Mid-sized plants still stack cartons by hand at the end of their packing lines. The work hurts backs, and few lines run long enough to justify a fenced robot cell. They need a cobot palletizing workstation: a collaborative arm that takes cartons off a conveyor and stacks them on two pallets, one on each side. It must be a single unit that a forklift can move to another line in a shift.

The conveyor ends 50 mm behind the station's base and is 700 mm high. Pallets stand with their long side along the station. A carton is lowered between its neighbours from above, so it must first pass over a finished layer. People walk up to the station while it runs. The hall is dry.

The maker is a machine builder with its own sheet-metal, welding and machining shop. It has no press shop, and two fitters with a hoist assemble each station.

| Need | Target or limit |
|---|---|
| Volume | 150 a year |
| Carton mass | 20 kg |
| Carton size | 400 × 300 to 600 × 400 mm, 150 to 600 mm high |
| Pallet | 1200 × 800 × 144 mm |
| Top of the stack | 2100 mm above the floor |
| Rate | 6 cartons a minute |
| Floor space with fixings, without pallets | 1.7 × 1.7 m |
| Mass | at most 500 kg |
| Forks | 160 × 60 mm, 400 to 500 mm between centres |
| Supply | 230 V single phase, 16 A; air at 6 bar |
| Protection | IP20; finger gaps of 25 mm (ISO 13854) where powered parts run past fixed ones |
| Selling price | about €50,000 |

**Design reasoning**

**What the far corner of the pallet asks**

1. The base is 1000 mm wide, and a beam across its rear stops both pallets. The arm's axis stands 715 mm behind the front. The farthest carton centre, for a 400 × 300 carton, is then 415 mm along and 1150 mm across: 1223 mm away.

2. The arm has six axes, with links of 820 and 720 mm. A further 160 mm of wrist keeps the tool pointing down. The wrist runs 195 mm beside the first axis, so the two links must span √(1223² − 195²) − 160 = 1047 mm level.

3. The cup tips hang 273 mm under the wrist. For the lowest carton the wrist stands at 144 + 150 + 273 = 567 mm. To carry a 600 mm carton over a full stack it stands at 2100 + 600 + 273 = 2973 mm.

**Why the arm rides on a lift**

4. With 1540 mm of links, the shoulder joint J2 can be at most √(1540² − 1047²) = 1129 mm above or below the wrist. A fixed pedestal would have to hold J2 below 1696 mm for the bottom layer and above 1844 mm for the top one. A longer arm would solve that, but it loads shoulder and elbow more.

5. A lift of two tubes gives about 450 mm in the height available. The top layer would then need 1464 of the 1540 mm, with the elbow almost straight. Three tubes give 900 mm and move J2 from 1499 to 2399 mm. The links then span 1402 mm at the bottom and 1194 mm at the top.

6. With the lift fully up, the arm still reaches 1040 mm at conveyor height; the farthest carton there needs 985 mm. So the lift moves once a layer, not once a carton, and 80 mm/s is enough.

**Holding 20 kg at arm's length**

7. The carton alone puts 20 × 9.81 × 1.7 = 334 N m on J2. With the arm's own weight I estimate 830 N m.

| Joint | Needs, N m (estimate) | Rated, N m |
|---|---|---|
| J1 | 300, only to speed up | 819 |
| J2 | 830 | 1096 |
| J3 | 356 | 447 |
| J4 | 73 | 90 |

J5 and J6 carry little while the tool points down, and use J4's module.

8. Each joint is a hollow module of frameless motor, strain wave reducer, brake and two encoders. J1's reducer would be just short at J2. J2 therefore gets a size 50 cup unit and a longer motor in the same 206 mm barrel, and shares J1's brake, encoders and rear bearing. J2's brake holds 9 × 160 = 1440 N m.

9. The outputs hold by friction. At J2, twelve M10 screws give 12 × 43 kN × 0.15 × 0.042 m = 3250 N m against a peak of 1534. A steel ring spreads their heads' load on the casting.

10. The foot and links are A356 sand castings with walls of 4 to 6 mm in the links. A billet around the upper arm would weigh about 170 kg, and die-casting tools don't pay at 150 a year. The last screws between two links go in through open corners, which ABS covers close.

11. Cables and air run through the joints, where no carton can catch them. An energy chain behind the column brings them up.

**Lifting with one motor**

12. The tubes are 6063 extrusions, 240, 212 and 184 mm across, with 10 mm walls. Thirty-two acetal pads guide them. At full height the guides are still 245 mm apart. An estimated 845 N m at rest gives 3.45 kN there, or 1.7 kN on each of two pads: 3.7 MPa on the 471 mm² shim behind the head.

13. One 11 N m gear motor drives two 25 × 5 ball screws through three equal gears. That saves a second servo and keeps the stages in step. I allow 4.8 kN a screw with pad friction: 2 × 4800 × 0.005 / (2π × 0.9) = 8.5 N m. Trapezoidal screws would hold by themselves, but at an efficiency of 0.3 they need 25 N m. The ball screws therefore rely on a 12 N m brake.

14. The top plate comes down over a well in the roof, 53 mm deep. It stays 26 mm from the rim, and the pressure-sensitive edge under it stays 25 mm above the well's floor and the middle tube, even in the overrun. With a well of 30 mm, and the outer and middle tubes 23 mm longer, the edge would close to 2 mm. Lowering only the middle tube's two front corners, which stand under the edge, wouldn't do: its front wall would still end 2 mm below the edge and 21 mm beside it, and catch a finger that lies across both.

**A light base, bolted down**

15. A 60 mm ballast plate of 1350 × 1000 mm weighs 636 kg, over the limit by itself. The base is instead welded from an 8 mm deck, bent 6 mm rails and box section, with fork tunnels 295 and 300 mm wide.

16. A sudden stop can ask for 845 + 93 kg × 4 m/s² × 2.4 m = 1740 N m, and the weight over the levelling feet resists with 420 × 9.81 × 0.449 = 1850 N m. That is too close, so four brackets take M12 floor anchors.

**Gripping cartons**

17. Thirty-three 25 mm cups cover 385 × 91 mm, inside the smallest carton. At −65 kPa and 18 N each they hold 600 N, three times the carton's weight. A single extrusion is both vacuum chamber and air channel.

**Making**

- Base: laser-cut, bent and sawn S235; column seat and foot pads plasma-cut; welded and powder coated.
- Cabinet: mostly 2 mm DC01, laser-cut, bent and welded, without press tools. Two panels beside the column unscrew.
- Lift: sawn extrusions, laser-cut 12 mm plates, turned pads, hobbed C45 gears.
- Arm: castings machined at their seats; turned aluminium housings and shafts; moulded covers and caps.
- Gripper: extruded body, laser-cut ends, milled adapter.
- Bought: reducers, motors, brakes, encoders, bearings, ball screws, controller, switchgear, pendant, ejector and cups.

**Assembly and service**

1. Weld and coat the base; fit feet, brackets and pallet sensors.
2. Build the lift drive on its foot plate, lower the three tubes over it and screw them from below.
3. Bolt down the column and controller, then lower the finished cabinet over them.
4. Fit the top plate, then join the arm from the foot outward.
5. Fit the gripper, close covers and caps, and test earthing, stops and vacuum.

The joints' plugs are reached behind the snap-on caps. The lift's gears are greased through a hatch, and its nuts through ports.

**Check against the brief**

- 20 kg carton: not shown at the lift, where an estimate gives 95% of the rating: the moving parts have to be weighed, and lightened if need be. The arm joints meet it on estimated loads; J4 is the fullest, at 81%.
- Carton sizes: missed for tall, heavy cartons. In a sudden stop at 4 m/s², a 20 kg carton 600 mm high tips with 20 × 4 × 0.3 = 24 N m, and the cups bear (594 − 196) × 0.0455 = 18 N m across their narrow side. That is just enough for 20 kg up to 450 mm high, or for 15 kg at 600 mm, with hardly any margin against a carton falling beside people. The cup rows must spread over 240 mm, where they bear (594 − 196) × 0.12 = 48 N m, twice the need; a tilting test has to confirm it, and the heavier gripper must fit into the 70 N that the lift has left. The wider body has still to be worked out, with walls that stand the vacuum and a way for it to every row. The model that follows doesn't have it yet, and that holds up its release.
- Pallet reach: met; 1400 mm at the lowest layer against 1223.
- Stack of 2100 mm: met; with a 600 mm carton passing over it, the links span 1194 of their 1540 mm.
- 6 cartons a minute: to be tested, once the 10 s cycle is worked out at the speed that people, J2 and the 2400 W allow.
- People beside it: not shown. The force of a touch has to be worked out and measured to ISO/TS 15066; if that slows the arm too much, the station needs a scanner, which the model lacks.
- Floor space: met, 1530 × 1460 mm of 1700 × 1700.
- Mass: met, 400 kg of 500.
- Forks: met. At 400 to 500 mm between centres they lie within 240 to 660 mm; the tunnels span 150 to 745 mm, 90 mm high.
- Move within a shift: not shown; anchoring, levelling and teaching have to be timed.
- Electrical supply: to be tested. 3300 W at peak is 14.3 A at a power factor of 1, and reaches 16 A at 0.9. Below that, the arm must slow while the lift runs.
- Air at 6 bar: to be tested. The tubes lose an estimated 0.5 bar on the way, so an ejector rated at 6 bar would fall short. The one chosen reaches −65 kPa at 5 bar, which leaves 6 − 0.5 − 5 = 0.5 bar for the filter regulator; the whole loss has to be measured.
- Finger gaps: not shown. As drawn, the top plate keeps 26 mm to the rim, and the edge under it 2 + 23 = 25 mm over the well's floor and the middle tube, even in the overrun. The tolerances of cabinet and lift have to be summed, and the well enlarged and the middle tube shortened to suit. The slot between column and chain is 19.5 mm, and could lead a finger down into the cabinet; a tongue of the well's floor fills it there, to 4 mm on each side. Above the floor both parts move, and the slot keeps its width.
- IP20: met. With the lift up, the tongue closes that slot. The top plate's 20 mm wide cable slots would be open from below, so a cover is screwed under them. It leaves 19 × 20 mm of each, where an 11 mm cable rises; even with the cable pushed into a corner, the largest ball that passes beside it is 11.9 mm, against 12.5 mm for the test ball and 12 mm for the test finger.
- Price: not costed; parts and hours have to be summed before release. Sand castings, shared joint modules and the single lift motor serve it.
- 150 a year: not shown. No process needs press tools, but the hours of the shop and the two fitters have to be worked out.

Weak spots:

- The lift carries an estimated 1430 N of its rated 1500, which stays open until the weighing.
- J2 reaches its top speed only with light loads, because its back EMF is then 46 V on a 48 V rail.
- The controller slows the axes to stay within 2400 W.
- The long castings may have small voids in their plain walls; the first ones must be X-rayed before release.
- On a pallet 1000 mm wide, the outermost 150 mm high carton of the bottom layer lies 13 mm out of reach.

design.py (build123d, millimetres) builds the pieces and their assembly, and ends with product, the parts list, where each made piece names the folder of its shop programs. Its other words: bodies: what moves as one, the first standing still; joins: how the copies of a body hold; joints: a tree, each at 0 in the pose drawn; stops: copies that meet at the end of a range; couples: gears, screws, belts and cables; cables: drawn only; order: each copy with the way it comes from, and how far; show: about six seconds of the product at work; stands: false if it is held, hung or bolted down; mounted: what a wall, door or bench holds; yearly: how many are made in a year; spec: the ratings, loads, sizes and flows of such a product; drives: what moves each axis; tools: tool points with their payload. Part 1 of 5:

FILE: design.py
"""Lifting cobot palletizing workstation: a six-axis arm with a vacuum gripper on a three-stage lift, in a cabinet on a forkliftable base."""

from functools import cache
from math import acos, atan2, cos, degrees, hypot, pi, radians, sin, sqrt, tan
from types import SimpleNamespace as Sizes

from build123d import *


# ---------------------------------------------------------------- base
FLOOR_GAP = 5
DECK_Z = 135
BASE_LENGTH, BASE_WIDTH = 1300, 1000
DECK_WIDTH, DECK_T, DECK_RELIEF = 740, 8, 10
RAIL_T, RAIL_BEND = 6, 8
FRONT_T = 8
TUNNELS, TUNNEL_Z = ((300, 595), (745, 1045)), 90  # fork tunnels, from x to x
RIB_T = 8
STRINGER, STRINGER_Y = (60, 30, 4), 130  # box section under the column
BEAM, BEAM_SPAN = (50, 130, 4), 1450  # box section; its ends are the pallet stops
BEAM_END_T, BEAM_END_PITCH = 5, 42
PAD, PAD_T, PAD_Z, PAD_KEY_HOLE = 90, 20, 50, 11  # plates that take the levelling feet, which a key turns through the rails
BEAM_HOLE_Y, SENSOR_LEAD_X = 190, 525  # holes in the beam's top; where the sensors' leads come up
SEAT, SEAT_T = 320, 20
DECK_STUD_X = 480  # the deck's earth stud, within reach of the door
BRACKET = Sizes(width=95, height=125, toe=85, t=6, bend=8, y=200, bolts_y=56, bolts_z=(35, 93), anchor=14, anchor_x=48)
BRACKET_PAD = (100, 10)  # height and thickness of the tapped plates behind the beam
STOP_PLATE = Sizes(width=228, height=95, t=8, y=370, z=72, bolts=(-90, -32, 32, 90), rows=58)
SPARE_HOLES = [(y, z) for y in (-115, 115) for z in (74, 110)]
SENSOR, SENSOR_Y, SENSOR_Z, SENSOR_BOLTS = (36, 30, 46), 552, 100, 34  # it sits inside the beam, 10 behind the face that stops the pallet

# ---------------------------------------------------------------- cabinet
SHEET, SHEET_BEND = 2, 2
CAB_FRONT, CAB_REAR, CAB_WIDTH, CAB_TOP = 5, 1022, 390, 1063
CAB_CORNER = 14  # inside radius of the front corners
CAB_SEAMS = (615, 828)
PANEL_GAP = 1  # round the panels beside the column, which come off for the lift's service
PANEL_LEDGE, PANEL_BOLTS_Z = (40, 4), (200, 600, 1000)  # flat bars behind their seams
WELL_D, WELL_DEPTH = 364, 53  # the roof is recessed round the arm's foot: the top plate stays 26 from the rim, and its safety edge 25 over the floor (ISO 13854 asks 25 for fingers)
FAR_SEAM = 60
CONSOLE_NOSE, CONSOLE_Z, CONSOLE_KNEE = 26, 955, 290
CONSOLE_TILT = degrees(atan2(CAB_TOP - CONSOLE_Z, CONSOLE_KNEE - CONSOLE_NOSE))
STRIP, STRIP_T, STRIP_BOLTS = 20, 3, (290, 625, 865, 1005)
DOOR_X, DOOR_Z, DOOR_LAP, DOOR_GAP = (51, 518), (160, 757), 15, 3
DOOR_SEAL, DOOR_SWING = (6, 4.5), 174.5  # the foam is squeezed by a third
HINGE_LENGTH, HINGE_LEAF, HINGE_KNUCKLE = 560, 12, 5
LOCK_X, LOCK_Z, LOCK_PLATE, LOCK_HOLE, LOCK_SQUARE, TONGUE_T, TONGUE_RAMP = 110, 455, (30, 84), 19, 8, 2.5, 2
VENT, VENT_CUT, VENT_BOLTS = 118, 92, 104
DOOR_VENT, FRONT_VENT_Z = (282, 332), 320
ISOLATOR, ISOLATOR_AT, ISOLATOR_CUT, ISOLATOR_BOLTS, ISOLATOR_WELL = 106, (188, 910), 90, 95, 22
PANEL_HOLE = 22.3  # IEC 60947-5-1 panel hole
TOWER_X, TOWER_Y, TOWER_D = 345, 165, 38
STOP_X = 350
SOUNDER_AT, GROMMET_AT, GROMMET_HOLE = (440, -122), (472, 92), 44
BUTTON_S, BUTTON_YS, SOCKET_Y = 26, (75, 25, -25, -75), 125  # s runs up the console from its nose
PENDANT, PENDANT_S, PENDANT_TILT = (180, 290), 66, 9
PENDANT_GRIP, PENDANT_PEG = 10, (9, 16, 112)  # a rubber grip's depth in each side; the key switch in the far side: across, out, and from the front
HOLDER = Sizes(width=280, lip=44, hook=15, back=165, lead=(85, 0), lead_hole=20, bolts=[(s, y) for s in (30, 140) for y in (-90, 90)])
GLAND_Z, MAINS_D = 165, 10
REGULATOR_Y, REGULATOR_Z, REGULATOR_BOLTS, REGULATOR_OUTLET = -140, 615, 30, 16
CLINCH_HOLE = 5.4  # M4 self-clinching nuts carry the threads in the sheet
BACK_PLATE = Sizes(x=325, z=740, width=450, height=260, stand=20, foot=22, bolts=200)
DIN_RAIL, DIN_BOLTS = (440, 35, 7.5), (-180, 0, 180)  # EN 60715 top-hat rail
BUTTONS, TOWER_LAMPS, WAY_PITCH = ("Reset", "Start", "Halt", "Pause"), ("Green", "Amber", "Red"), 5.2
# The terminal row has a block for each circuit: a way through for its signal, and clamps on the bridged bars of 24 V and 0 V.
SIGNALS = [*(f"{button} {what}" for button in BUTTONS for what in ("contact", "lamp")), *(f"{lamp} {k}" for k in (1, 2) for lamp in TOWER_LAMPS), "sounder", "sensor 1", "sensor 2"]
WAYS = ["supply", "edge relay", "safety relay", "fan", "controller", *SIGNALS, "lift up", "lift driver", *(f"earth {k}" for k in (1, 2, 3, 4))]
CONTROLLER, CONTROLLER_AT, CONTROLLER_BOLTS = (400, 175, 400), (280, 60), (430, 130)

# ---------------------------------------------------------------- lift; all of it but the top plate lies inside the cabinet
# Ball screws don't lock themselves: the load comes back through keyed steel gears to a brake of 12 N m. Should that fail, the driver shorts the windings and the lift only creeps down.
ARM_X, COLUMN_SHIFT = 715, Vector(-14, 0)  # the column stands forward of the arm's axis, so that the chain behind it hangs inside the safety edge
COLUMN_X = ARM_X + COLUMN_SHIFT.X
STAGE_STROKE, OVERRUN = 450, 6  # past its end switches a stage has 125 ms of travel before its stops
TUBE_WALL, TUBE_CORNER, TUBE_THREAD, TUBE_GAP = 10, 14, 17, 4
INNER = 184
MIDDLE, OUTER = (INNER + 2 * k * (TUBE_WALL + TUBE_GAP) for k in (1, 2))
LIFT_PLATE_T, PLATE_LAP = 12, 1.5  # the moving plates stand so far past their tubes
FOOT_PLATE, FOOT_PLATE_BOLTS = 310, 140
COLUMN_Z = DECK_Z + SEAT_T + LIFT_PLATE_T
GEAR_ROOM = 62
SUPPORT = Sizes(flats=68, d=85, h=22, body=57, depth=30, circle=70, ring=28)  # FK20 bearing unit
NUT = Sizes(body=40, h=51, flange=62, flange_h=10, flats=48, circle=51, angles=(0, 45, 135, 180, 225, 315))  # DIN 69051-5, form B
SAFETY_NUT_H = 16  # its thread stands clear of the track, and takes the load if the balls are lost
NIPPLE_Z, GREASE_PORT = 34, 18
DRIVE_Z = COLUMN_Z + GEAR_ROOM + LIFT_PLATE_T  # top of the drive plate
NUT_PLATE_Z = DRIVE_Z + SUPPORT.h + OVERRUN + LIFT_PLATE_T
YOKE_Z = DRIVE_Z + SUPPORT.h + STAGE_STROKE + OVERRUN
TUBE_ENDS = {OUTER: (COLUMN_Z, 980), MIDDLE: (DRIVE_Z, 1016), INNER: (NUT_PLATE_Z, 1072)}  # at its lowest the safety edge stays 25 over the middle tube
TUBE_BOLTS, TUBE_SCREW = {OUTER: (-75, 75), MIDDLE: (-25, 25), INNER: (-35, -10)}, {OUTER: 6, MIDDLE: 5, INNER: 5}  # the inner tube's go in past the gears
# Two pads on each face, at each end of a stage, sit by a spigot in the wall. Each head is shut in between two tubes and bears through a steel shim: nothing can work loose.
GUIDE = Sizes(d=36, hole=25, press=0.08, shim=(35, 0.5), aside=58, inset=20)  # the shims, DIN 988, are picked to the measured tubes for no play
HATCH = Sizes(width=100, height=65, lap=18, bolts=120, bolts_z=35)  # behind the near panel: a brush greases the motor's gear through it, and that the other two
TOP_PLATE_D, TOP_PLATE_T, TOP_BOLTS, TOP_DOWEL = 312, 20, (-70, -45, 45, 70), 6  # its 16 screws hold 1760 N m by friction; J1's brake gives 1440
EDGE = (282, 310, 25)  # a closed ring of safety edge under the top plate: it gives by 15, and the lift turns back within 8
# A screw hangs in its support by an M20 x 1 thread: 17 MPa of tension, and 3 MPa of bending from the gear that sits round its locknut.
LEAD_D, LEAD, LEAD_JOURNAL, LOCKNUT = 25, 5, 20, (30, 11)
COLLAR_Z = NUT_PLATE_Z - DRIVE_Z + NUT.h + SAFETY_NUT_H + STAGE_STROKE + OVERRUN  # the track's end
LEAD_LENGTH = COLLAR_Z + LOCKNUT[1] + 3
LIFT_MOTOR, LIFT_MOTOR_H, LIFT_MOTOR_BOLTS, LIFT_MOTOR_PILOT, LIFT_MOTOR_SHAFT = 86, 260, 69.6, 73, 20  # NEMA 34
CONDUIT_D, CONDUIT_H = 20, 330  # takes the motor's lead up past the screws' ends, the yoke and the nut plate
GEAR = Sizes(module=2, teeth=40, pressure_angle=20, backlash=0.12, root_r=0.6, width=15, length=31, hub=40, bore=16, recess=36, recess_h=11)
GEAR_CENTRES, GEAR_TOOTH, GEAR_SEAT = GEAR.module * GEAR.teeth, 360 / GEAR.teeth, GEAR.length - GEAR.recess_h
KEY, KEYWAYS, END_WASHER = (5, 16), (3, 2.3), (5.3, 25, 1.5)  # DIN 6885 A, and its depths in shaft and hub; a washer and a screw keep each gear on its shaft
MOTOR_XY, PUSH_ANGLE = Vector(-37, -37), 85
CLIMB_ANGLE = PUSH_ANGLE - 12 * GEAR_TOOTH
PUSH_XY = MOTOR_XY + Vector(GEAR_CENTRES, 0).rotate(Axis.Z, PUSH_ANGLE)  # the screw that lifts the inner tube
CLIMB_XY = PUSH_XY + Vector(GEAR_CENTRES, 0).rotate(Axis.Z, CLIMB_ANGLE)  # the screw that lifts the middle tube
POST_D, POST_SPAN, POST_THREAD = 16, 112, 16
POST_XY = [CLIMB_XY + Vector(0, side * POST_SPAN / 2) for side in (-1, 1)]
SWITCH_LENGTH, SWITCH_GAP, SWITCH_Y = 60, 1.5, 20  # two of them in the outer tube's wall see the drive plate's edge
SWITCH_ZS = (DRIVE_Z - LIFT_PLATE_T - 1, DRIVE_Z + STAGE_STROKE + 1)
# Cables and air go up outside the column, in an energy chain that hangs from the top plate to the rear wall. Two slots lead them into the arm's foot.
CHAIN = Sizes(thick=23, width=74, wall=3, bend=75, x=137, loop_z=480, fixed_z=950, end=25, ear=4, bolts=90)
CHAIN_SLOT = Sizes(start=80, end=139, y=22, width=20)
SLOT_COVER = Sizes(start=93, end=120, width=92, bolts=80)  # closes the slots from below, from the inner tube to where the cables rise
STRANDS = {"arm": (26, 11), "earth": (16.5, 3.5), "edge": (0, 3.5), "air": (-16.3, 8), "motor": (-26, 11)}  # y in the chain, and diameter
ARM_PLUG, PLATE_LUG_XY = (18, 50), Vector(20, 0)  # with an air union it lies in the foot, so that the arm comes off as a unit

# ---------------------------------------------------------------- arm
FOOT_Z = TUBE_ENDS[INNER][1] + TOP_PLATE_T
FOOT_H, FOOT_D, FOOT_CIRCLE, FOOT_SEAT, FOOT_POCKET = 172, 304, 270, 14, 13
FOOT_FLARE = [(152, 14), (141, 29), (122, 54), (108.5, 82), (104.2, 115)]
FOOT_ROOM = [(118, 0), (113, 30), (100, 66), (96, 90)]
SEAM = 1  # gap between two links
UPPER_ARM_LENGTH, FOREARM_LENGTH = 820, 720
UPPER_ARM_LEAN, FOREARM_DROOP = 17.5, 12
FACET = 0.76  # a corner is flattened at this share of its barrel's radius
FAN = (0, 9, 18, 25, 31, 36, 40, 42.7, 45, 47.3, 50, 54, 59, 65, 72, 81, 90)  # angles of the sections round a corner
FAN_REACH = 1.9  # they fan out from this many radii inside the corner
CAP_SKIN, CAP_FLANGE, CAP_LEDGE, CAP_TAB, CAP_BARB = 2.5, 1.2, 6, (12, 1.2), 0.45  # a tab bends by 1.8%; the four hold 110 N against 40 N from the foam
CAP_FOAM, CAP_GAP, COVER_FOAM, COVER_GAP = 3, 2, 2, 1.4  # gaskets, and the gaps that squeeze them by about a third
LEDGE_STOCK, LEDGE_REBATE = 2, 1.5  # under a cast ledge, the barbs catch on a milled rebate
COVER_WALL, MOULD_DRAFT = 3, 0.75


def joint_sizes(**sizes):
    """A joint module's sizes, with its stations along the axis: z = 0 is the reducer's seat, +z the output.."""
    j = Sizes(**sizes)
    j.input_z = j.output_z + 1 - j.length
    j.stack_z = j.input_z - 4 - j.stack
    j.floor_z = j.stack_z - j.winding - 1.5
    j.rear_z = j.floor_z - 10
    j.brake_z = j.rear_z - j.brake_h
    j.reader_z = j.brake_z - 4.5
    j.board_z = j.reader_z - 8.5
    j.recess = j.flange_t + j.output_z - SEAM  # from the next link's mouth to the output face
    j.heads = j.recess + j.grip  # and to the machined seat in its web, for the clamp ring under the output's screws
    j.web = j.heads + 2
    j.tube_flange = sizes.get("tube_flange", j.shaft + 14)
    j.cable_way = sizes.get("cable_way", j.tube_flange - 10)
    j.nose = sizes.get("nose")  # a cup unit's bearing stands out in a nose of this diameter, into a socket in the next link
    j.dowel_long = 2 * ((j.dowel + j.flange_t + 2) // 2)  # the case's dowel ends inside the motor housing's flange
    j.dowel_hole = j.dowel + 0.1  # and slips into it: with the pilot's play, this takes up the scatter of their distance
    j.output_dowel = 2 * ((j.dowel + j.grip - 2) // 2)  # the output's is pressed into the next link, and ends short of the clamp ring
    j.rated = min(j.mean, int(0.65 * j.torque * j.ratio))
    return j


# A drive's wiring. lead: the phase wires, 6 and 1 mm2, each with its own way out of the housing and its hole in the board;
# core and signal: the two 48 V cores, 2.5 and 1 mm2, and the lead for the control line and the field bus, with the radii of their plugs on the board.
ARM_DRIVE = Sizes(lead=4.4, lead_way=6.5, lead_hole=4.4, lead_r=47.5, lead_pitch=10, core=3.6, power_r=41, power_pitch=7.2, power_hole=4.5, signal=4, signal_r=31.5)
WRIST_DRIVE = Sizes(lead=2.2, lead_way=3.5, lead_hole=1.75, lead_r=35.5, lead_pitch=5, core=2.2, power_r=30, power_pitch=5, power_hole=1.8, signal=3.5, signal_r=23)
# rated is the lesser of the mean torque that the reducer bears and of the motor's torque through it at 65%; peak is the reducer's.
# amps are rms a phase at the motor's torque, which it gives up to full_rpm; the peaks take 70, 88, 64 and 19 A. At rpm, the joint's top speed, each motor's back EMF is 43 V at most, J2's 46.
# An aluminium rotor shaft swells in its rear bearing as the joint warms: the 50 mm seat is m5, and clearance is the bearing's group of ISO 5753.
LARGE = joint_sizes(  # J1
    name="Large", r=103, cap=68, rim=4.5, cap_z=55, size=45, ratio=160, mean=819, peak=1147, grams=(6800, 2000, 860),
    od=195, ring_t=16, circle=180, count=18, screw=6, body=160, depth=44, output_z=32, length=85, bore=52, shaft=62,
    output_d=134, output_circle=100, output_screw=8, input_d=70, input_circle=61, input_screw=4, dowel=6,
    flange=196, flange_t=10, pilot=168, seat=22, can=125, short=25, long=40, grip=14, clamp=5, output_long=30, input_long=50,
    motor=115, stack=50, winding=6.5, gap_d=87, rotor_bore=72, torque=8.2, amps=52, full_rpm=2500, rpm=3200, motor_grams=(1470, 690),
    journal=50, press=0.015, bearing=65, clearance="C4", shaft_bore=33, tube=31, tube_bore=25, tube_bearing=37, brake=84, brake_h=28, holds=9, posts=48, lane=4, heat_screw=50, drive=ARM_DRIVE)
HEAVY = joint_sizes(**vars(LARGE) | dict(  # J2: a cup unit and a longer motor, with J1's barrel, rear bearing, brake, encoders and board
    name="Heavy", size=50, mean=1096, peak=1534, grams=(5900, 3620, 480),
    od=190, circle=174, count=24, body=135, depth=12, nose=158, output_z=85, length=106, bore=33, shaft=40,
    output_d=112, output_circle=84, output_screw=10, pilot=162, clamp=6, output_long=35, input_long=55, tube_flange=64, cable_way=60,
    stack=65, torque=10.6, amps=63, full_rpm=2300, motor_grams=(1800, 885)))
MEDIUM = joint_sizes(  # J3
    name="Medium", r=92, cap=61, rim=4.5, cap_z=48, size=40, ratio=160, mean=586, peak=841, grams=(5236, 1540, 660),
    od=175, ring_t=14, circle=158, count=12, screw=6, body=140, depth=40, output_z=30, length=79, bore=46, shaft=55,
    output_d=118, output_circle=88, output_screw=6, input_d=64, input_circle=55, input_screw=4, dowel=5,
    flange=175, flange_t=10, pilot=146, seat=19, can=125, short=22, long=35, grip=12, clamp=5, output_long=25, input_long=35,
    motor=115, stack=25, winding=6.5, gap_d=87, rotor_bore=72, torque=4.3, amps=34, full_rpm=3100, rpm=4000, motor_grams=(920, 367),
    journal=35, press=0.02, bearing=47, clearance="C3", shaft_bore=28, tube=26, tube_bore=20, tube_bearing=32, brake=84, brake_h=18.5, holds=5, posts=48, lane=4, heat_screw=40, drive=ARM_DRIVE)
SMALL = joint_sizes(  # J4, J5 and J6
    name="Small", r=62, cap=41, rim=3.5, cap_z=33, size=25, ratio=100, mean=140, peak=204, grams=(1428, 420, 200),
    od=115, ring_t=9, circle=102, count=12, screw=4, body=90, depth=27.5, output_z=21, length=55.5, bore=29, shaft=35,
    output_d=76, output_circle=57, output_screw=4, input_d=42, input_circle=35.5, input_screw=3, dowel=4,
    flange=115, flange_t=8, pilot=94, seat=15, can=91, short=16, long=25, grip=7, clamp=3, output_long=16, input_long=25,
    motor=85, stack=13, winding=5.5, gap_d=63, rotor_bore=51, torque=1.4, amps=8.5, full_rpm=2300, rpm=3000, motor_grams=(332, 120),
    journal=25, press=0.016, bearing=37, clearance="CN", shaft_bore=20, tube=18, tube_bore=15, tube_bearing=23, brake=60, brake_h=13.5, holds=1.5, posts=35, lane=3, drive=WRIST_DRIVE)
OUTPUT_SCREWS, INPUT_SCREWS, DOWEL_ANGLE, POST_ANGLE, LEAD_ANGLE, ENCODER_ANGLE = 12, 6, 15, 60, 120, 200
PLUG_ANGLES = {"through": 28, "link": 270, "wrist": 0}  # for the bus that passes through the joint, that runs along the link, and that leaves J3 by a fuse
BEARING_W, BALL_D, RACE_DEPTH, TUBE_BEARING_W = 7, 3.5, 0.7, 4
SEAL_CORD, PILOT_DEPTH, TUBE_FLANGE_T, SHAFT_FLAT, RING_H, READER_T, EAR_T = 2, 2.5, 4, 1, 3.5, 2.5, 3
NOSE_SOCKET = Sizes(skirt=36, mouth=178, play=4, land=12, bevel=15)  # cast as a cone from the skirt's floor, with a bored land at its end
HEAT = Sizes(t=4, pad=1, start=23, end=43, post=18, post_r=52.5, post_angle=30)  # leads the heat of an arm drive's bridge to its motor housing
BOARD_T, BOARD_RIM, BOARD_FLAT = 1.6, 5, 2
TOOL_BOARD_HOLE, TOOL_PLUG_X = 18, 14  # air tube and bus pass through the tool's board; the bus turns into a socket that faces the hole
FIT = 0.07  # play of a pilot, taken off the shaft
DOWEL_SLOT = Sizes(play=0.03, run=2, depth=11)  # a pilot or a first dowel centres; the dowel beside it clocks, in a slot that points at it

# A link lies in its own XY plane. legs: from the corner to each mouth; throat: the inside fillet; rows: (x, radius) along a long link;
# split: where the corner cover parts, out from the corner's centre; bosses: where its screws sit along the parting; second: the joint at a short link's other mouth.
SHOULDER = Sizes(near=LARGE, second=HEAVY, far=None, legs=(234, 185), throat=30, wall=6, split=2, bosses=(-55, 55))
UPPER_ARM = Sizes(near=HEAVY, far=MEDIUM, length=UPPER_ARM_LENGTH, legs=(157, 202), throat=(30, 38), wall=5, split=None,
                  rows=[(0, 103), (35, 103), (125, 92), (230, 84), (420, 80), (640, 81), (720, 87), (780, 92), (820, 92)])
FOREARM = Sizes(near=MEDIUM, far=SMALL, length=FOREARM_LENGTH, legs=(112, 77), throat=(16, 14), wall=4.5, split=16, bosses=(-40, 40),
                rows=[(0, 92), (30, 92), (110, 77), (200, 68), (340, 64), (600, 62), (720, 62)])
WRIST_ONE = Sizes(near=SMALL, second=SMALL, far=None, legs=(89, 80), throat=14, wall=4, split=12, bosses=(0,))
WRIST_TWO = Sizes(near=SMALL, second=SMALL, far=None, legs=(79, 127), throat=14, wall=4, split=12, bosses=(0,))
BOSS_D, BOSS_H, COVER_SEAT, COVER_LIP, COVER_BAND = 10, 13, 4, 1.2, 3.2

# ---------------------------------------------------------------- tool end and gripper
TOOL_D, TOOL_H, TOOL_ROOM, TOOL_CIRCLE, TOOL_BOARD_CIRCLE = 122, 51, 98, 108, 84
FLANGE_T, FLANGE_CIRCLE, FLANGE_PILOT, FLANGE_PILOT_H, FLANGE_BORE = 12, 80, 50, 6, 24  # ISO 9409-1-80-6-M8
LIGHT_H, LIGHT_T, LIGHT_WALL, LIGHT_PLAY = 5.5, 5, 3, 0.2  # the ring is thinner than its groove, so that the flange seats on metal
TOOL_DOWEL = (3, 10)  # clocks the flange to J6
LAMPS, LAMP_R, LIGHT_SPOKE = (45, 135, 225, 315), 43, 7  # spokes lead the tool board's lamps out to the ring
ADAPTER, ADAPTER_BOLTS, ADAPTER_PILOT_H = (150, 110, 8), (130, 96), 4
GRIPPER_LENGTH, GRIPPER_WIDTH, GRIPPER_H = 404, 130, 46
AIR_CHANNEL, AIR_Z, GRIPPER_ROOF, GRIPPER_FLOOR = 8, -14, 4, 8
END_CAP_T, GASKET, GASKET_Z, GASKET_T, GASKET_POCKET = 12, (91, 42), -21.5, 2, 1.6  # the rubber is squeezed by a fifth
END_BOLTS = [(y, z) for y in (-51, 51) for z in (-10, -39)]
CUP_PITCH, CUP_COLUMNS, CUP_ROWS, CUP_D = (36, 33), 11, 3, 25  # at -65 kPa the 33 cups hold 600 N, three times the payload
G18 = 9.73  # ISO 228 G1/8
EJECTOR, EJECTOR_X, EJECTOR_BOLTS, SILENCER = (105, 64, 18), 138, 96, (14, 22)
AIR_PORT, VACUUM_PORT, VACUUM_PORT_Y, PORT_CORD = 5, 12, 22, 1.5  # an O-ring round each port is squeezed by a fifth
AIR_D, WRIST_AIR_D, UNION = 8, 6, (14, 38)  # 140 l/min lose 0.5 bar on the way

# ---------------------------------------------------------------- threads and screws
PITCH = {2: 0.4, 2.5: 0.45, 3: 0.5, 4: 0.7, 5: 0.8, 6: 1, 8: 1.25, 10: 1.5, 12: 1.75, 16: 2, 20: 1.5, G18: 0.907}
SENSOR_PITCH = 1  # M8 x 1, of proximity switches (IEC 60947-5-2) and panel sockets
TAP_DRILL = {3: 2.5, 4: 3.3, 5: 4.2, 6: 5, 8: 6.8, 12: 10.2, 16: 14, 20: 18.5, G18: 8.8}
CLEAR = {2.5: 2.9, 3: 3.4, 4: 4.5, 5: 5.5, 6: 6.6, 8: 9, 10: 11, 12: 13.5}
CAP_HEAD = {3: 5.5, 4: 7, 5: 8.5, 6: 10, 8: 13, 10: 16, 12: 18}
CAP_KEY = {2.5: 2.5, 3: 2.5, 4: 3, 5: 4, 6: 5, 8: 6, 10: 8, 12: 10}
BUTTON_HEAD = {4: (7.6, 2.2, 2.5), 5: (9.5, 2.75, 3), 8: (14, 4.4, 5)}
SUNK_HEAD = 2.24  # ISO 10642, in diameters
UP, DOWN = (Align.CENTER, Align.CENTER, Align.MIN), (Align.CENTER, Align.CENTER, Align.MAX)
X, Y, Z = Vector(1, 0, 0), Vector(0, 1, 0), Vector(0, 0, 1)
FLIP = Rot(180, 0, 0)


# ================================================================ sketches and features that many pieces use
def figure(points, plane=Plane.XY):
    """A closed outline through (u, v) points; a third number rounds that corner."""
    face = Face(Wire.make_polygon([p[:2] for p in points]))
    for u, v, *radius in points:
        if radius:
            face = face.fillet_2d(radius[0], [min(face.vertices(), key=lambda c: hypot(c.X - u, c.Y - v))])
    return plane * (face if face.normal_at().Z > 0 else -face)


def half_section(points):
    """The (radius, z) outline of a round piece."""
    return figure(points, Plane.XZ)


def ring_section(inner, outer, low, high):
    return half_section([(inner / 2, low), (outer / 2, low), (outer / 2, high), (inner / 2, high)])


def bent_faces(path, t, radii):
    """The two faces of a bent sheet as corner points: the metal lies to the left of path, and radii are the inside radii of its bends."""
    ways = [(Vector(b) - Vector(a)).normalized() for a, b in zip(path, path[1:])]
    here, there = [], []
    for point, before, after, radius in zip(path, [ways[0], *ways], [*ways, ways[-1]], [0, *radii, 0]):
        across = Vector(point) + Z.cross(before + after) * (t / (1 + before.dot(after)))
        left = before.cross(after).Z > 0
        here.append((*point, radius + t * left) if radius else point)
        there.append((across.X, across.Y, radius + t * (not left)) if radius else (across.X, across.Y))
    return here, there


def bent_section(path, t, radii, plane=Plane.XY):
    here, there = bent_faces(path, t, radii)
    return figure(here + there[::-1], plane)


def circle_of(diameter, count, start=0, z=0):
    return [Vector(diameter / 2, 0, z).rotate(Axis.Z, start + 360 * k / count) for k in range(count)]


def corners_of(width, height, z=0):
    return [Vector(u * width / 2, v * height / 2, z) for u in (-1, 1) for v in (-1, 1)]


def frame(origin, x_dir, z_dir):
    return Plane(origin, x_dir=x_dir, z_dir=z_dir).location


def tapped_hole(d, depth):
    """Cuts a blind thread at each current place; the drill goes three pitches deeper."""
    r, floor = TAP_DRILL[d] / 2, -depth - 3 * PITCH[d]
    shape = half_section([(0, 0), (d / 2, 0), (d / 2, -depth), (r, -depth), (r, floor), (0, floor - r * tan(radians(31)))])
    add(Solid.revolve(shape, 360, Axis.Z), mode=Mode.SUBTRACT)


def drilled_hole(d, depth):
    """Cuts a blind hole that ends in the drill's point."""
    shape = half_section([(0, 0), (d / 2, 0), (d / 2, -depth), (0, -depth - d / 2 * tan(radians(31)))])
    add(Solid.revolve(shape, 360, Axis.Z), mode=Mode.SUBTRACT)


def sunk_hole(d, depth):
    CounterSinkHole(CLEAR[d] / 2, SUNK_HEAD * d / 2, depth, 90)


def key_socket(across, top, depth):
    extrude(figure([tuple(p)[:2] for p in circle_of(across / cos(pi / 6), 6)], Plane.XY.offset(top)), -depth, mode=Mode.SUBTRACT)


def screw_shank(d, length):
    return [(0, -length), (d / 2 - 0.1 * d, -length), (d / 2, 0.1 * d - length)]


@cache
def make_cap_screw(d, length):
    r = CAP_HEAD[d] / 2
    with BuildPart() as screw:
        revolve(half_section([*screw_shank(d, length), (d / 2, 0), (r, 0), (r, 0.9 * d), (r - 0.1 * d, d), (0, d)]))
        key_socket(CAP_KEY[d], d, 0.55 * d)
    return screw.part


@cache
def make_button_screw(d, length):
    head, high, key = BUTTON_HEAD[d]
    with BuildPart() as screw:
        revolve(half_section([*screw_shank(d, length), (d / 2, 0), (head / 2, 0), (head / 2, 0.15 * high), (0.42 * head, 0.6 * high), (0.31 * head, high), (0, high)]))
        key_socket(key, high, 0.6 * high)
    return screw.part


@cache
def make_sunk_screw(d, length):
    r = SUNK_HEAD * d / 2
    with BuildPart() as screw:
        revolve(half_section([*screw_shank(d, length), (d / 2, d / 2 - r), (r, 0), (0, 0)]))
        key_socket(CAP_KEY[d] - 1, 0, 0.4 * d)
    return screw.part


@cache
def make_set_screw(d, length):
    with BuildPart() as screw:
        revolve(half_section([*screw_shank(d, length), (d / 2, 0), (0, 0)]))
        key_socket(d / 2, 0, d / 2)
    return screw.part


@cache
def make_dowel(d, length):
    with BuildPart() as pin:
        Cylinder(d / 2, length, align=UP)
        chamfer(pin.edges().filter_by(GeomType.CIRCLE), d / 10)
    return pin.part


@cache
def make_nut(d, across, high):
    with BuildPart() as nut:
        with BuildSketch():
            RegularPolygon(across / 2, 6, major_radius=False)
            Circle(d / 2, mode=Mode.SUBTRACT)
        extrude(amount=high)
    return nut.part


@cache
def make_ring(inner, outer, high):
    """A plain bought ring: bush, sleeve, washer, lens or bearing ring."""
    with BuildPart() as ring:
        revolve(ring_section(inner, outer, 0, high))
    return ring.part


@cache
def make_o_ring(bore, cord):
    with BuildPart() as ring:
        Torus((bore + cord) / 2, cord / 2)
    return ring.part


@cache
def make_standoff(length, stud):
    with BuildPart() as standoff:
        with BuildSketch():
            RegularPolygon(5.5 / 2, 6, major_radius=False)
        extrude(amount=length)
        Cylinder(3 / 2, stud, align=DOWN)
        with Locations((0, 0, length)):
            Hole(3 / 2, min(length - 1, 6))
    return standoff.part


# ================================================================ joint modules
def flange_bolts(j, z=0):
    """The reducer's flange holes: every third one closes the module, the others hold it in its link."""
    spots = circle_of(j.circle, j.count, z=z)
    return spots[::3], [p for k, p in enumerate(spots) if k % 3]


def post_spots(j, z):
    return circle_of(2 * j.posts, 3, POST_ANGLE, z)


def dowel_slot(spot, d):
    """A short slot for a dowel, which points at the piece's axis."""
    return (Pos(spot) * SlotCenterToCenter(DOWEL_SLOT.run, d + DOWEL_SLOT.play, rotation=degrees(atan2(spot.Y, spot.X)))).face()


def dowel_spot(j, z):
    return circle_of(j.output_circle, 1, DOWEL_ANGLE, z)[0]


def case_dowel_spot(j, z=0):
    """A dowel clocks the motor housing, which carries the encoders' reader and so the joint's zero, in its link. The reducer sits by its spigot alone, and its flange shuts the dowel in."""
    return circle_of(j.circle, 1, 180 / j.count, z)[0]


def tube_screws(j, z):
    return circle_of(j.tube_flange - 7, 3, z=z)


def lead_spots(j, z=0):
    return [Vector(j.drive.lead_r, k * j.drive.lead_pitch, z).rotate(Axis.Z, LEAD_ANGLE) for k in (-1, 0, 1)]


def heat_posts(z=0):
    return [Vector(HEAT.post_r, 0, z).rotate(Axis.Z, LEAD_ANGLE + side * HEAT.post_angle) for side in (-1, 1)]


def heat_plate_z(j):
    return j.board_z + HEAT.pad


def make_reducer_case(j):
    top, nose = j.output_z - PILOT_DEPTH - 0.5, (j.nose or j.body) / 2
    with BuildPart() as case:
        revolve(half_section([(j.shaft / 2 + 0.45, -j.depth), (j.body / 2 - 0.8, -j.depth), (j.body / 2, 0.8 - j.depth), (j.body / 2, 0), (j.od / 2, 0), (j.od / 2, j.ring_t),
                              (nose, j.ring_t), (nose, top), (j.output_d / 2 + 0.45, top), (j.output_d / 2 + 0.45, 2), (j.shaft / 2 + 0.45, 2)]))
        with Locations(*circle_of(j.circle, j.count, z=j.ring_t)):
            Hole(CLEAR[j.screw] / 2, j.ring_t)
    return case.part


def make_reducer_output(j):
    r, slot = (j.output_d - FIT) / 2, dowel_slot(dowel_spot(j, j.output_z), j.dowel)
    with BuildPart() as output:
        revolve(half_section([(j.shaft / 2 + 0.45, 2.3), (r, 2.3), (r, j.output_z - 0.5), (r - 0.5, j.output_z), (j.shaft / 2 + 0.45, j.output_z)]))
        with Locations(*circle_of(j.output_circle, OUTPUT_SCREWS, z=j.output_z)):
            Hole(j.output_screw / 2, 1.5 * j.output_screw + 1)
        extrude(slot, j.dowel, dir=-Z, mode=Mode.SUBTRACT)
        with Locations(*tube_screws(j, j.output_z)):
            Hole(2.5 / 2, 5.5)
    return output.part


def make_reducer_input(j):
    r = (j.input_d - FIT) / 2
    with BuildPart() as shaft:
        revolve(half_section([(j.bore / 2, j.input_z), (r - 0.4, j.input_z), (r, j.input_z + 0.4), (r, -j.depth - 0.4), (j.shaft / 2, -j.depth - 0.4), (j.shaft / 2, j.output_z - 0.5), (j.bore / 2, j.output_z - 0.5)]))
        with Locations(*circle_of(j.input_circle, INPUT_SCREWS, z=j.input_z)):
            Cylinder(j.input_screw / 2, 5.5, align=UP, mode=Mode.SUBTRACT)
    return shaft.part


def seal_groove(j):
    """Radius, low and high z of the O-ring's groove in the motor housing's rim."""
    return j.flange / 2 + 0.5 - 0.85 * SEAL_CORD, -2.5 - 1.4 * SEAL_CORD, -2.5


def motor_housing_outline(j):
    """Outside from the reducer's seat to the rear, then the bores from the rear to the seat."""
    r, pilot, step = j.flange / 2, (j.pilot - FIT) / 2, -max(j.depth + 5, j.flange_t + j.seat / 2)
    groove, low, high = seal_groove(j)
    outside = [(r - 0.5, 0), (r, -0.5), (r, high), (groove, high), (groove, low), (r, low), (r, -j.flange_t), (pilot, -j.flange_t), (pilot, step + 1), (pilot - 1, step),
               (j.can / 2, step), (j.can / 2, j.rear_z + 1), (j.can / 2 - 1, j.rear_z)]
    lip, seat, room, stator, body = j.bearing / 2 - 3, j.bearing / 2 + 0.01, j.motor / 2 - 1.2, j.motor / 2 + 0.02, j.body / 2 + 0.015
    inside = [(lip, j.rear_z), (lip, j.floor_z - BEARING_W - 1), (seat, j.floor_z - BEARING_W - 1), (seat, j.floor_z - 0.5), (seat + 0.5, j.floor_z), (room, j.floor_z), (room, j.stack_z),
              (stator, j.stack_z), (stator, -j.depth - 1.5), (stator + 0.5, -j.depth - 1), (body, -j.depth - 1), (body, -0.5), (body + 0.5, 0)]
    return outside, inside


def make_motor_housing(j):
    outside, inside = motor_housing_outline(j)
    own, through = flange_bolts(j)
    with BuildPart() as housing:
        revolve(half_section(outside + inside))
        with Locations(*own):
            Hole(j.screw / 2, j.flange_t)
        with Locations(*through):
            Hole(CLEAR[j.screw] / 2, j.flange_t)
        with Locations(*post_spots(j, j.floor_z)):
            Cylinder(3 / 2, j.floor_z - j.rear_z, align=DOWN, mode=Mode.SUBTRACT)
        with Locations(*lead_spots(j, j.floor_z)):
            Cylinder(j.drive.lead_way / 2, j.floor_z - j.rear_z, align=DOWN, mode=Mode.SUBTRACT)
        with Locations(case_dowel_spot(j)):
            Hole(j.dowel_hole / 2, j.flange_t)
        if j.drive is ARM_DRIVE:
            with Locations(*heat_posts(j.floor_z)):
                Cylinder(4 / 2, j.floor_z - j.rear_z, align=DOWN, mode=Mode.SUBTRACT)
    return housing.part


def make_stator(j):
    inner, outer, low, high = j.gap_d / 2, j.motor / 2, j.stack_z, j.stack_z + j.stack
    with BuildPart() as stator:
        revolve(half_section([(inner, low), (inner + 1.3, low), (inner + 1.3, low - j.winding, 2), (outer - 2.5, low - j.winding, 2), (outer - 2.5, low), (outer, low),
                              (outer, high), (outer - 2.5, high), (outer - 2.5, high + j.winding, 2), (inner + 1.3, high + j.winding, 2), (inner + 1.3, high), (inner, high)]))
    return stator.part


def make_rotor(j):
    with BuildPart() as rotor:
        revolve(ring_section(j.rotor_bore, j.gap_d - 1.2, j.stack_z - 2, j.stack_z + j.stack + 2))
    return rotor.part


def screw_seat_z(j):
    """Where the rotor shaft's screws bear; each goes 5 deep into the reducer's input."""
    return j.input_z + 5 - j.input_long


def rotor_shaft_outline(j, stock=0):
    """stock is left on the bearing's seat for the grinder."""
    collar, seat, journal, end = j.rotor_bore / 2 + 3, (j.rotor_bore - FIT) / 2, j.journal / 2 - 0.02, j.brake_z - 0.5 - RING_H
    tight, way = (j.journal + j.press) / 2 + stock, j.shaft_bore / 2
    outside = [(collar, j.input_z + 3), (collar, j.input_z - 2), (seat, j.input_z - 2), (seat, screw_seat_z(j) + 0.5), (seat - 0.5, screw_seat_z(j)), (j.journal / 2 + 1.5, screw_seat_z(j)),
               (j.journal / 2 + 1.5, j.floor_z), (tight, j.floor_z), (tight, j.floor_z - BEARING_W), (journal, j.floor_z - BEARING_W - 1), (journal, end + 0.4), (journal - 0.4, end)]
    inside = [(way + 0.3, end), (way, end + 0.3), (way, j.input_z), (j.input_d / 2, j.input_z), (j.input_d / 2, j.input_z + 2.6), (j.input_d / 2 + 0.4, j.input_z + 3)]
    return outside, inside


def make_rotor_shaft(j):
    outside, inside = rotor_shaft_outline(j)
    with BuildPart() as shaft:
        revolve(half_section(outside + inside))
        with Locations(*circle_of(j.input_circle, INPUT_SCREWS, z=j.input_z)):
            Hole(CLEAR[j.input_screw] / 2, j.input_z - screw_seat_z(j))
        with Locations((j.journal / 2 - SHAFT_FLAT, 0, j.rear_z - 1)):  # the flat drives the brake disc and the encoder ring
            Box(5, j.journal, 40, align=(Align.MIN, Align.CENTER, Align.MAX), mode=Mode.SUBTRACT)
    return shaft.part


def inner_ring_d(j):
    return j.journal + 0.32 * (j.bearing - j.journal)


def make_bearing_ring(j, outer):
    """The outer ring floats in its seat, and the wave washer presses it on the balls. These are drawn as a bead in the outer ring."""
    with BuildPart() as ring:
        revolve(ring_section(inner_ring_d(j) + 0.5, j.bearing, 0, BEARING_W) if outer else ring_section(j.journal, inner_ring_d(j), 0, BEARING_W))
        with Locations((0, 0, BEARING_W / 2)):
            Torus((inner_ring_d(j) + BALL_D) / 2 - RACE_DEPTH, (BALL_D + FIT * (not outer)) / 2, mode=Mode.ADD if outer else Mode.SUBTRACT)
    return ring.part


def flatted_bore(j):
    with BuildSketch() as bore:
        Circle(j.journal / 2 + 0.03)
        with Locations((j.journal / 2 - SHAFT_FLAT + 0.03, 0)):
            Rectangle(5, j.journal, align=(Align.MIN, Align.CENTER), mode=Mode.SUBTRACT)
    return bore.sketch


def eared_plate(j):
    """A disc of the brake's diameter with an ear for each standoff."""
    with BuildSketch() as plate:
        Circle(j.brake / 2)
        with PolarLocations(j.posts - 5, 3, POST_ANGLE):
            SlotCenterToCenter(10, 8)
        with PolarLocations(j.posts, 3, POST_ANGLE):
            Circle(3.2 / 2, mode=Mode.SUBTRACT)
    return plate.sketch


def make_brake_body(j):
    with BuildPart() as body:
        extrude(Plane.XY.offset(j.rear_z) * eared_plate(j), -EAR_T)
        revolve(ring_section(0, j.brake, j.brake_z, j.rear_z - EAR_T))
        revolve(ring_section(0, j.journal + 7, j.brake_z, j.rear_z), mode=Mode.SUBTRACT)
        revolve(ring_section(0, j.brake - 5, j.rear_z - EAR_T - 3.4, j.rear_z - EAR_T), mode=Mode.SUBTRACT)  # room for the disc, between flange and armature
    return body.part


def make_brake_disc(j):
    with BuildPart() as disc:
        revolve(ring_section(0, j.journal + 6, j.brake_z - 0.5, j.rear_z - 1))
        revolve(ring_section(0, j.brake - 7, j.rear_z - EAR_T - 3.2, j.rear_z - EAR_T - 0.2))
        extrude(Plane.XY.offset(j.rear_z) * flatted_bore(j), -40, mode=Mode.SUBTRACT)
    return disc.part


def rotor_ring_screw(j):
    """The frame of the set screw's head; its tip bears on the shaft's flat."""
    return frame((j.journal / 2 - SHAFT_FLAT + 6, 0, j.brake_z - 0.5 - RING_H / 2), Y, X)


def make_rotor_encoder_ring(j):
    with BuildPart() as ring:
        revolve(ring_section(0, j.journal + 14, j.brake_z - 0.5 - RING_H, j.brake_z - 0.5))
        extrude(Plane.XY.offset(j.brake_z) * flatted_bore(j), -10, mode=Mode.SUBTRACT)
        with Locations(rotor_ring_screw(j)):
            Cylinder(2 / 2, 14, mode=Mode.SUBTRACT)
    return ring.part


def tube_neck(j):
    return j.tube - 1


def tube_bearing_race(j):
    return tube_neck(j) + 0.36 * (j.tube_bearing - tube_neck(j))

def output_ring_z(j):
    return j.reader_z - TUBE_BEARING_W


def make_encoder_reader(j):
    """Its hub holds the ball bearing that centres the output tube; that turns at the joint's speed."""
    with BuildPart() as reader:
        extrude(Plane.XY.offset(j.reader_z) * eared_plate(j), -READER_T)
        revolve(ring_section(0, j.tube_bearing + 5, output_ring_z(j), j.reader_z))
        revolve(ring_section(0, j.tube_bearing, output_ring_z(j), j.reader_z), mode=Mode.SUBTRACT)
    return reader.part


def output_ring_screw(j):
    return frame((tube_neck(j) / 2 + 6, 0, output_ring_z(j) - 2), Y, X)


def make_output_encoder_ring(j):
    bore, hub, r, top = tube_neck(j) / 2, tube_bearing_race(j) / 2, tube_neck(j) / 2 + 6.5, output_ring_z(j)
    with BuildPart() as ring:
        revolve(half_section([(bore, top), (hub, top), (hub, top - 0.5), (r, top - 0.5), (r, top - RING_H), (bore, top - RING_H)]))
        with Locations(output_ring_screw(j)):
            Cylinder(2 / 2, 14, mode=Mode.SUBTRACT)
    return ring.part


def output_tube_outline(j):
    flange, r, neck, end, top = (j.tube_flange - 0.1) / 2, j.tube / 2, tube_neck(j) / 2 - 0.015, output_ring_z(j) - RING_H, j.output_z + TUBE_FLANGE_T
    outside = [(flange - 0.4, top), (flange, top - 0.4), (flange, j.output_z), (r, j.output_z), (r, j.reader_z), (neck, j.reader_z), (neck, end + 0.3), (neck - 0.3, end)]
    inside = [(j.tube_bore / 2 + 0.4, end), (j.tube_bore / 2, end + 0.4), (j.tube_bore / 2, top - 1), (j.tube_bore / 2 + 1, top)]
    return outside, inside


def make_output_tube(j):
    outside, inside = output_tube_outline(j)
    with BuildPart() as tube:
        revolve(half_section(outside + inside))
        with Locations(*tube_screws(j, j.output_z + TUBE_FLANGE_T)):
            sunk_hole(2.5, TUBE_FLANGE_T)
    return tube.part


def phase_plug_place(j):
    return Pos(lead_spots(j, j.rear_z - 4)[1]) * Rot(0, 0, LEAD_ANGLE)


def make_phase_plug(j):
    """A mated pair in the motor's leads, so that the board comes off without soldering. Its contacts are crimped on once the stator is in."""
    pitch = j.drive.lead_pitch
    with BuildPart() as plug:
        with BuildSketch():
            SlotCenterToCenter(2 * pitch, pitch - 1, rotation=90)
            with GridLocations(0, pitch, 1, 3):
                Circle(j.drive.lead / 2, mode=Mode.SUBTRACT)
        extrude(amount=-16)
    return plug.part


def make_heat_plate():
    """Lies behind the bridge of an arm drive; the phase wires pass between its ears."""
    x, y = tuple(heat_posts()[1].rotate(Axis.Z, -LEAD_ANGLE))[:2]
    r = HEAT.post / 2
    side = [(HEAT.start, y + r, 6), (x + r, y + r, 8), (x + r, y - r, 8), (HEAT.end, y - r, 1.5)]
    with BuildPart() as plate:
        extrude(Rot(0, 0, LEAD_ANGLE) * figure(side + [(u, -v, radius) for u, v, radius in side[::-1]]), HEAT.t)
        with Locations(*(Pos(p) * FLIP for p in heat_posts())):
            sunk_hole(4, HEAT.t)
    return plate.part


def make_gap_pad():
    with BuildPart() as pad:
        with BuildSketch():
            with PolarLocations((HEAT.start + HEAT.end) / 2, 1, LEAD_ANGLE):
                Rectangle(HEAT.end - HEAT.start - 1, 58)
        extrude(amount=-HEAT.pad)
    return pad.part


def make_heat_post(j):
    with BuildPart() as post:
        revolve(ring_section(CLEAR[4], HEAT.post, 0, j.rear_z - heat_plate_z(j) - HEAT.t))
    return post.part


def power_pins(drive, plug):
    return [Vector(drive.power_r, side * drive.power_pitch / 2).rotate(Axis.Z, PLUG_ANGLES[plug]) for side in (-1, 1)]


def make_drive_board(j):
    """The bare board; its parts face the rear, so its y runs against the module's. The flat lets the cable pass from the joint before."""
    with BuildPart() as board:
        with BuildSketch():
            Circle(j.posts + BOARD_RIM)
            with Locations((j.posts - BOARD_FLAT, 0)):
                Rectangle(20, 2 * j.posts, align=(Align.MIN, Align.CENTER), mode=Mode.SUBTRACT)
            Circle(j.tube_bore / 2 + 1.5, mode=Mode.SUBTRACT)
            with PolarLocations(j.posts, 3, POST_ANGLE):
                Circle(3.2 / 2, mode=Mode.SUBTRACT)
            for spots, d in ((lead_spots(j), j.drive.lead_hole), (power_pins(j.drive, "through") + power_pins(j.drive, "link"), j.drive.power_hole)):
                with Locations(*((p.X, -p.Y) for p in spots)):
                    Circle(d / 2, mode=Mode.SUBTRACT)
        extrude(amount=BOARD_T)
    return board.part


# ================================================================ the links' skin
def to_corner(d, angle, radius):
    """How far a ray at that angle runs to the walls of a square corner d away, which is rounded by radius."""
    t = radians(min(angle, 90 - angle))
    if d * tan(t) <= d - radius:
        return d / cos(t)
    m = (d - radius) * (cos(t) + sin(t))
    return m + sqrt(m * m - 2 * (d - radius) ** 2 + radius ** 2)


def link_section(centre, out, half, inner=None, outer=None, facet=1e4):
    """An oval, half high, that reaches inner toward the throat and outer away from it, where it blends into the corner's flat."""
    points = []
    for k in range(24):
        c, s = -cos(pi * k / 12), sin(pi * k / 12)
        reach = 1 / hypot(c / ((outer if c > 0 else inner) or half), s / half)
        if c > 1e-6:
            reach = (reach ** -6 + (facet / c) ** -6) ** (-1 / 6)
        points.append(Vector(centre) + out * (reach * c) + Z * (reach * s))
    ways = [(points[(k + 1) % 24] - points[k - 1]) * (2 / 3) - (points[(k + 2) % 24] - points[k - 2]) / 12 for k in range(24)]
    return Wire([Edge.make_spline([points[k % 24] for k in range(a, b + 1)], [ways[a % 24], ways[b % 24]], parameters=list(range(b - a + 1)), scale=False) for a, b in ((3, 21), (21, 27))])


def radius_at(rows, x):
    """The radius between rows, on a curve that never overshoots them."""
    rates = [(b[1] - a[1]) / (b[0] - a[0]) for a, b in zip(rows, rows[1:])]
    slopes = [0, *(2 * p * q / (p + q) if p * q > 0 else 0 for p, q in zip(rates, rates[1:])), 0]
    k = max(i for i in range(len(rows) - 1) if rows[i][0] <= x)
    (x0, a), (x1, b) = rows[k:k + 2]
    h, t = x1 - x0, (x - x0) / (x1 - x0)
    return (1 + 2 * t) * (1 - t) ** 2 * a + t * (1 - t) ** 2 * h * slopes[k] + t * t * (3 - 2 * t) * b + t * t * (t - 1) * h * slopes[k + 1]


def corner_sections(r, throat, wall, x=0, way=1, rows=None):
    reach, sections = FAN_REACH * r, []
    for angle in FAN:
        t = radians(angle)
        out = Vector(-way * sin(t), -cos(t))
        half = (radius_at(rows, x + way * reach * (1 - tan(t))) if rows and angle < 45 else r) - wall
        inner, mid, outer = to_corner(reach - half, angle, throat + wall), to_corner(reach, angle, 0.4 * r), to_corner(reach + half, angle, 0.6 * r)
        facet = (sqrt(2) * reach + FACET * r - wall) / cos(radians(45 - angle))
        sections.append(link_section(Vector(x + way * reach, reach) + out * mid, out, half, mid - inner, outer - mid, facet - mid))
    return sections


def stations(start, end, step):
    """Even steps after start, up to end; none if end lies before it."""
    count = max(round((end - start) / step), 1)
    return [start + (end - start) * k / count for k in range(1, count + 1)] if end > start else []


def link_body(link, wall=0):
    """A link's outer body, or with wall the room in it. Both run on past the mouths."""
    r = link.near.r
    leg = lambda j, length: stations(FAN_REACH * j.r, max(length + 10, (FAN_REACH + 0.25) * j.r), 0.3 * j.r)
    if not link.far:
        return Solid.make_loft([*(link_section((x, 0), -Y, r - wall) for x in leg(link.near, link.legs[0])[::-1]), *corner_sections(r, link.throat, wall),
                                *(link_section((0, y), -X, r - wall) for y in leg(link.near, link.legs[1]))])
    between = stations(FAN_REACH * r, link.length - FAN_REACH * link.far.r, 35)[:-1]
    return Solid.make_loft([*(link_section((0, y), -X, r - wall) for y in leg(link.near, link.legs[0])[::-1]), *corner_sections(r, link.throat[0], wall, rows=link.rows)[::-1],
                            *(link_section((x, 0), -Y, radius_at(link.rows, x) - wall) for x in between), *corner_sections(link.far.r, link.throat[1], wall, link.length, -1, link.rows),
                            *(link_section((link.length, y), X, link.far.r - wall) for y in leg(link.far, link.legs[1]))])


def mouths(link):
    """The frames of a link's two mouths: z points out, x toward the link's other end."""
    if link.far:
        return frame((0, link.legs[0]), X, Y), frame((link.length, link.legs[1]), -X, Y)
    return frame((link.legs[0], 0), Y, X), frame((0, link.legs[1]), X, Y)


def corners(link):
    """The frames of a link's corners: z points out through the cap."""
    near = frame((0, 0, 0), X - Y, -X - Y)
    return (near, frame((link.length, 0), -X - Y, X - Y)) if link.far else (near,)


def beyond(place, z, reach=170):
    """A block on the far side of the plane at z in that frame."""
    return place * Solid.make_box(2 * reach, 2 * reach, reach, Plane((-reach, -reach, z)))


def module_seat(j, wall, stock=0):
    """The ring inside a mouth that a module is screwed to."""
    bore, rim = j.pilot / 2 - stock, j.r - wall + 1
    return Solid.revolve(half_section([(bore, 150), (bore, stock / 2 - j.seat), (rim, -j.seat - (rim - j.pilot / 2) / 2), (rim, 150)]), 360, Axis.Z)


def output_web(j, wall):
    """The floor inside a mouth that is screwed to a module's output. A wall under 5 thick is thickened round the skirt."""
    rim = j.r - wall + 1
    skirt = [(j.r, -j.recess), (j.r, 150)] if wall < 5 else [(rim, 150)]
    edge = [(rim - 5, -j.web), (rim, -j.web - 5), *skirt]
    if j.nose:  # so deep a floor stands in the corner: its bevel runs on into the throat
        bevel = NOSE_SOCKET.bevel
        edge = [(rim - bevel, -j.web), (rim + 2 * bevel, 3 * bevel - j.web), (rim + 2 * bevel, 150)]
    return Solid.revolve(half_section([(0, 150), (0, -j.web), *edge]), 360, Axis.Z)


def output_bores(j):
    """(diameter, depth) of the skirt, the output's pilot, the seat of the output tube and the cable way."""
    return [(j.flange + 1, NOSE_SOCKET.skirt if j.nose else j.recess - PILOT_DEPTH), (j.output_d, j.recess), (j.tube_flange, j.recess + TUBE_FLANGE_T + 0.2), (j.cable_way, j.web + 1)]


def nose_socket(j):
    """(radius, z) of the socket for a cup unit's nose, from the skirt's floor to its own."""
    s, r, floor = NOSE_SOCKET, (j.nose + NOSE_SOCKET.play) / 2, PILOT_DEPTH - j.recess
    return [(s.mouth / 2, -s.skirt), (r, floor + s.land), (r, floor)]


def output_bore_section(j):
    points, z = [(0, 0)], 0
    for k, (d, depth) in enumerate(output_bores(j)):
        points += [(d / 2 + 0.5, z), (d / 2, z - 0.5)] if k < 3 else [(d / 2, z)]
        points += [(d / 2, -depth), *(nose_socket(j) if j.nose and k == 0 else [])]
        z = points[-1][1]
    return half_section([*points, (0, z)])


def heads_ring(j):
    return j.output_circle + CAP_HEAD[j.output_screw] + 2


def make_clamp_ring(j):
    """Takes the heads of the output's screws, and spreads their load on the casting.."""
    with BuildPart() as ring:
        with BuildSketch():
            Circle((heads_ring(j) - 1) / 2)
            Circle(j.output_circle / 2 - 1.5 * j.output_screw, mode=Mode.SUBTRACT)
        extrude(amount=j.clamp)
        with PolarLocations(j.output_circle / 2, OUTPUT_SCREWS):
            Hole(CLEAR[j.output_screw] / 2)
    return ring.part


def cut_module_mouth(j, mouth):
    add(mouth * Solid.revolve(half_section([(0, 0), (j.pilot / 2 + 0.5, 0), (j.pilot / 2, -0.5), (0, -0.5)]), 360, Axis.Z), mode=Mode.SUBTRACT)
    with Locations(*(mouth * Pos(p) for p in flange_bolts(j)[1])):
        tapped_hole(j.screw, j.long - j.ring_t - j.flange_t + 2)
    with Locations(mouth * Pos(case_dowel_spot(j))):
        drilled_hole(j.dowel, j.dowel + 4)


def cut_output_mouth(j, mouth):
    add(mouth * Solid.revolve(output_bore_section(j), 360, Axis.Z), mode=Mode.SUBTRACT)
    add(mouth * Solid.revolve(ring_section(0, heads_ring(j), -j.web - 0.5, -j.heads), 360, Axis.Z), mode=Mode.SUBTRACT)
    with Locations(*(mouth * FLIP * Pos(p) for p in circle_of(j.output_circle, OUTPUT_SCREWS, z=j.heads))):
        Hole(CLEAR[j.output_screw] / 2, j.grip)
    with Locations(mouth * FLIP * Pos(dowel_spot(j, j.heads))):
        Hole(j.dowel / 2, j.grip)


def cap_outline(j, inset, z=0):
    """The rounded square of a cap, inset from the outside of its blue rim."""
    half, bulge, radius = j.cap - inset, 3 * j.cap - inset, 0.62 * j.cap - inset
    offset = bulge - half
    spot = (-offset + sqrt(2 * (bulge - radius) ** 2 - offset ** 2)) / 2
    join = Vector(-offset, 0) + Vector(spot + offset, spot).normalized() * bulge
    tip = Vector(spot, spot) + Vector(1, 1).normalized() * radius
    quarter = [Edge.make_three_point_arc((join.X, -join.Y), (half, 0), join), Edge.make_three_point_arc(join, tip, (join.Y, join.X))]
    return Pos(0, 0, z) * Face(Wire([edge.rotate(Axis.Z, a) for a in (0, 90, 180, 270) for edge in quarter]))


def cap_opening(j):
    return j.rim + 1.5


def cut_cap_window(j, corner, draft=0):
    extrude(corner * cap_outline(j, 0, j.cap_z - CAP_GAP), 40, taper=-draft, mode=Mode.SUBTRACT)
    extrude(corner * cap_outline(j, cap_opening(j), j.cap_z - CAP_LEDGE), CAP_LEDGE, taper=-draft, mode=Mode.SUBTRACT)


def cover_screws(link):
    """Where the corner cover's screws enter its parting face, in the corner's frame."""
    reach = link.near.r - link.wall - (4 if link.near is SMALL else 6)
    return [Vector(w, side * round(sqrt(reach ** 2 - (abs(w) + link.split) ** 2 / 2)), link.split) for w in link.bosses for side in (-1, 1)]


def cover_bosses(link, low, high, tie=BOSS_D, draft=0):
    """Bosses for those screws, tied into the wall; in the corner's frame."""
    with BuildPart() as bosses:
        with BuildSketch(Plane.XY.offset(link.split + low)):
            with Locations(*((p.X, p.Y + (15 if p.Y > 0 else -15)) for p in cover_screws(link))):
                SlotCenterToCenter(30, tie, rotation=90)
            with Locations(*((p.X, p.Y) for p in cover_screws(link))):
                Circle(BOSS_D / 2)
        extrude(amount=high - low, taper=-draft)
    return bosses.solids()


def link_room(link, holds, stock=0):
    """The hollow of a casting. holds says, for each mouth, whether it holds a module or is screwed to an output."""
    sizes = (link.near, link.far or link.second)
    solid = [mouth * (module_seat(j, link.wall, stock) if module else output_web(j, link.wall)) for j, mouth, module in zip(sizes, mouths(link), holds)]
    solid += [beyond(corner, j.cap_z - CAP_LEDGE - LEDGE_STOCK) for j, corner in zip(sizes, corners(link))]
    if link.split:
        solid += [corners(link)[0] * boss for boss in cover_bosses(link, -BOSS_H, 10)]
    room = link_body(link, link.wall)
    for piece in solid:
        room = room.cut(piece)
    return room


def make_link(link, holds):
    sizes = (link.near, link.far or link.second)
    with BuildPart() as casting:
        add(link_body(link))
        add(link_room(link, holds), mode=Mode.SUBTRACT)
        for j, mouth, module in zip(sizes, mouths(link), holds):
            add(beyond(mouth, 0, j.r + 12), mode=Mode.SUBTRACT)
            (cut_module_mouth if module else cut_output_mouth)(j, mouth)
        for k, corner in enumerate(corners(link)):
            if k == 0 and link.split:
                add(beyond(corner, link.split), mode=Mode.SUBTRACT)
                with Locations(*(corner * Pos(p) for p in cover_screws(link))):
                    tapped_hole(3, 7.5)
            else:
                j = sizes[k]
                cut_cap_window(j, corner)
                extrude(corner * cap_outline(j, cap_opening(j) - LEDGE_REBATE, j.cap_z - CAP_LEDGE), -LEDGE_STOCK - 1, mode=Mode.SUBTRACT)
    return casting.part


SHOULDER.holds, UPPER_ARM.holds, FOREARM.holds, WRIST_ONE.holds, WRIST_TWO.holds = (True, False), (True, True), (False, True), (False, True), (False, True)


def make_shoulder():
    return make_link(SHOULDER, SHOULDER.holds)


def make_upper_arm():
    return make_link(UPPER_ARM, UPPER_ARM.holds)


def make_forearm():
    return make_link(FOREARM, FOREARM.holds)


def make_wrist_one():
    return make_link(WRIST_ONE, WRIST_ONE.holds)


def make_wrist_two():
    return make_link(WRIST_TWO, WRIST_TWO.holds)


def cover_room(link):
    """The hollow of a cover, in its corner's frame: it leaves a wall round the cap's well."""
    j, inward = link.near, corners(link)[0].inverse()
    well = Solid.extrude_taper(cap_outline(j, 0.5 - COVER_WALL, j.cap_z - CAP_LEDGE), 40 * Z, -MOULD_DRAFT)
    return (inward * link_body(link, COVER_WALL)).cut(well, *cover_bosses(link, -1, 80, BOSS_D if j is SMALL else 2, MOULD_DRAFT))


def rim_band(link, play=0):
    """The band that a cover's gasket lies on, behind the lip of its rim.."""
    level = (corners(link)[0] * Pos(0, 0, link.split + COVER_GAP)).inverse()
    rims = [section(level * link_body(link, wall), Plane.XY).wire() for wall in (COVER_LIP + play, COVER_LIP + COVER_BAND - play)]
    outside, inside = (Wire(Edge.make_spline([rim @ (k / 60) for k in range(60)], periodic=True)) for rim in rims)
    return Face(outside, [inside])


def cover_rebate(link):
    return Pos(0, 0, link.split - 1) * Solid.extrude(rim_band(link), (COVER_GAP + 1) * Z)
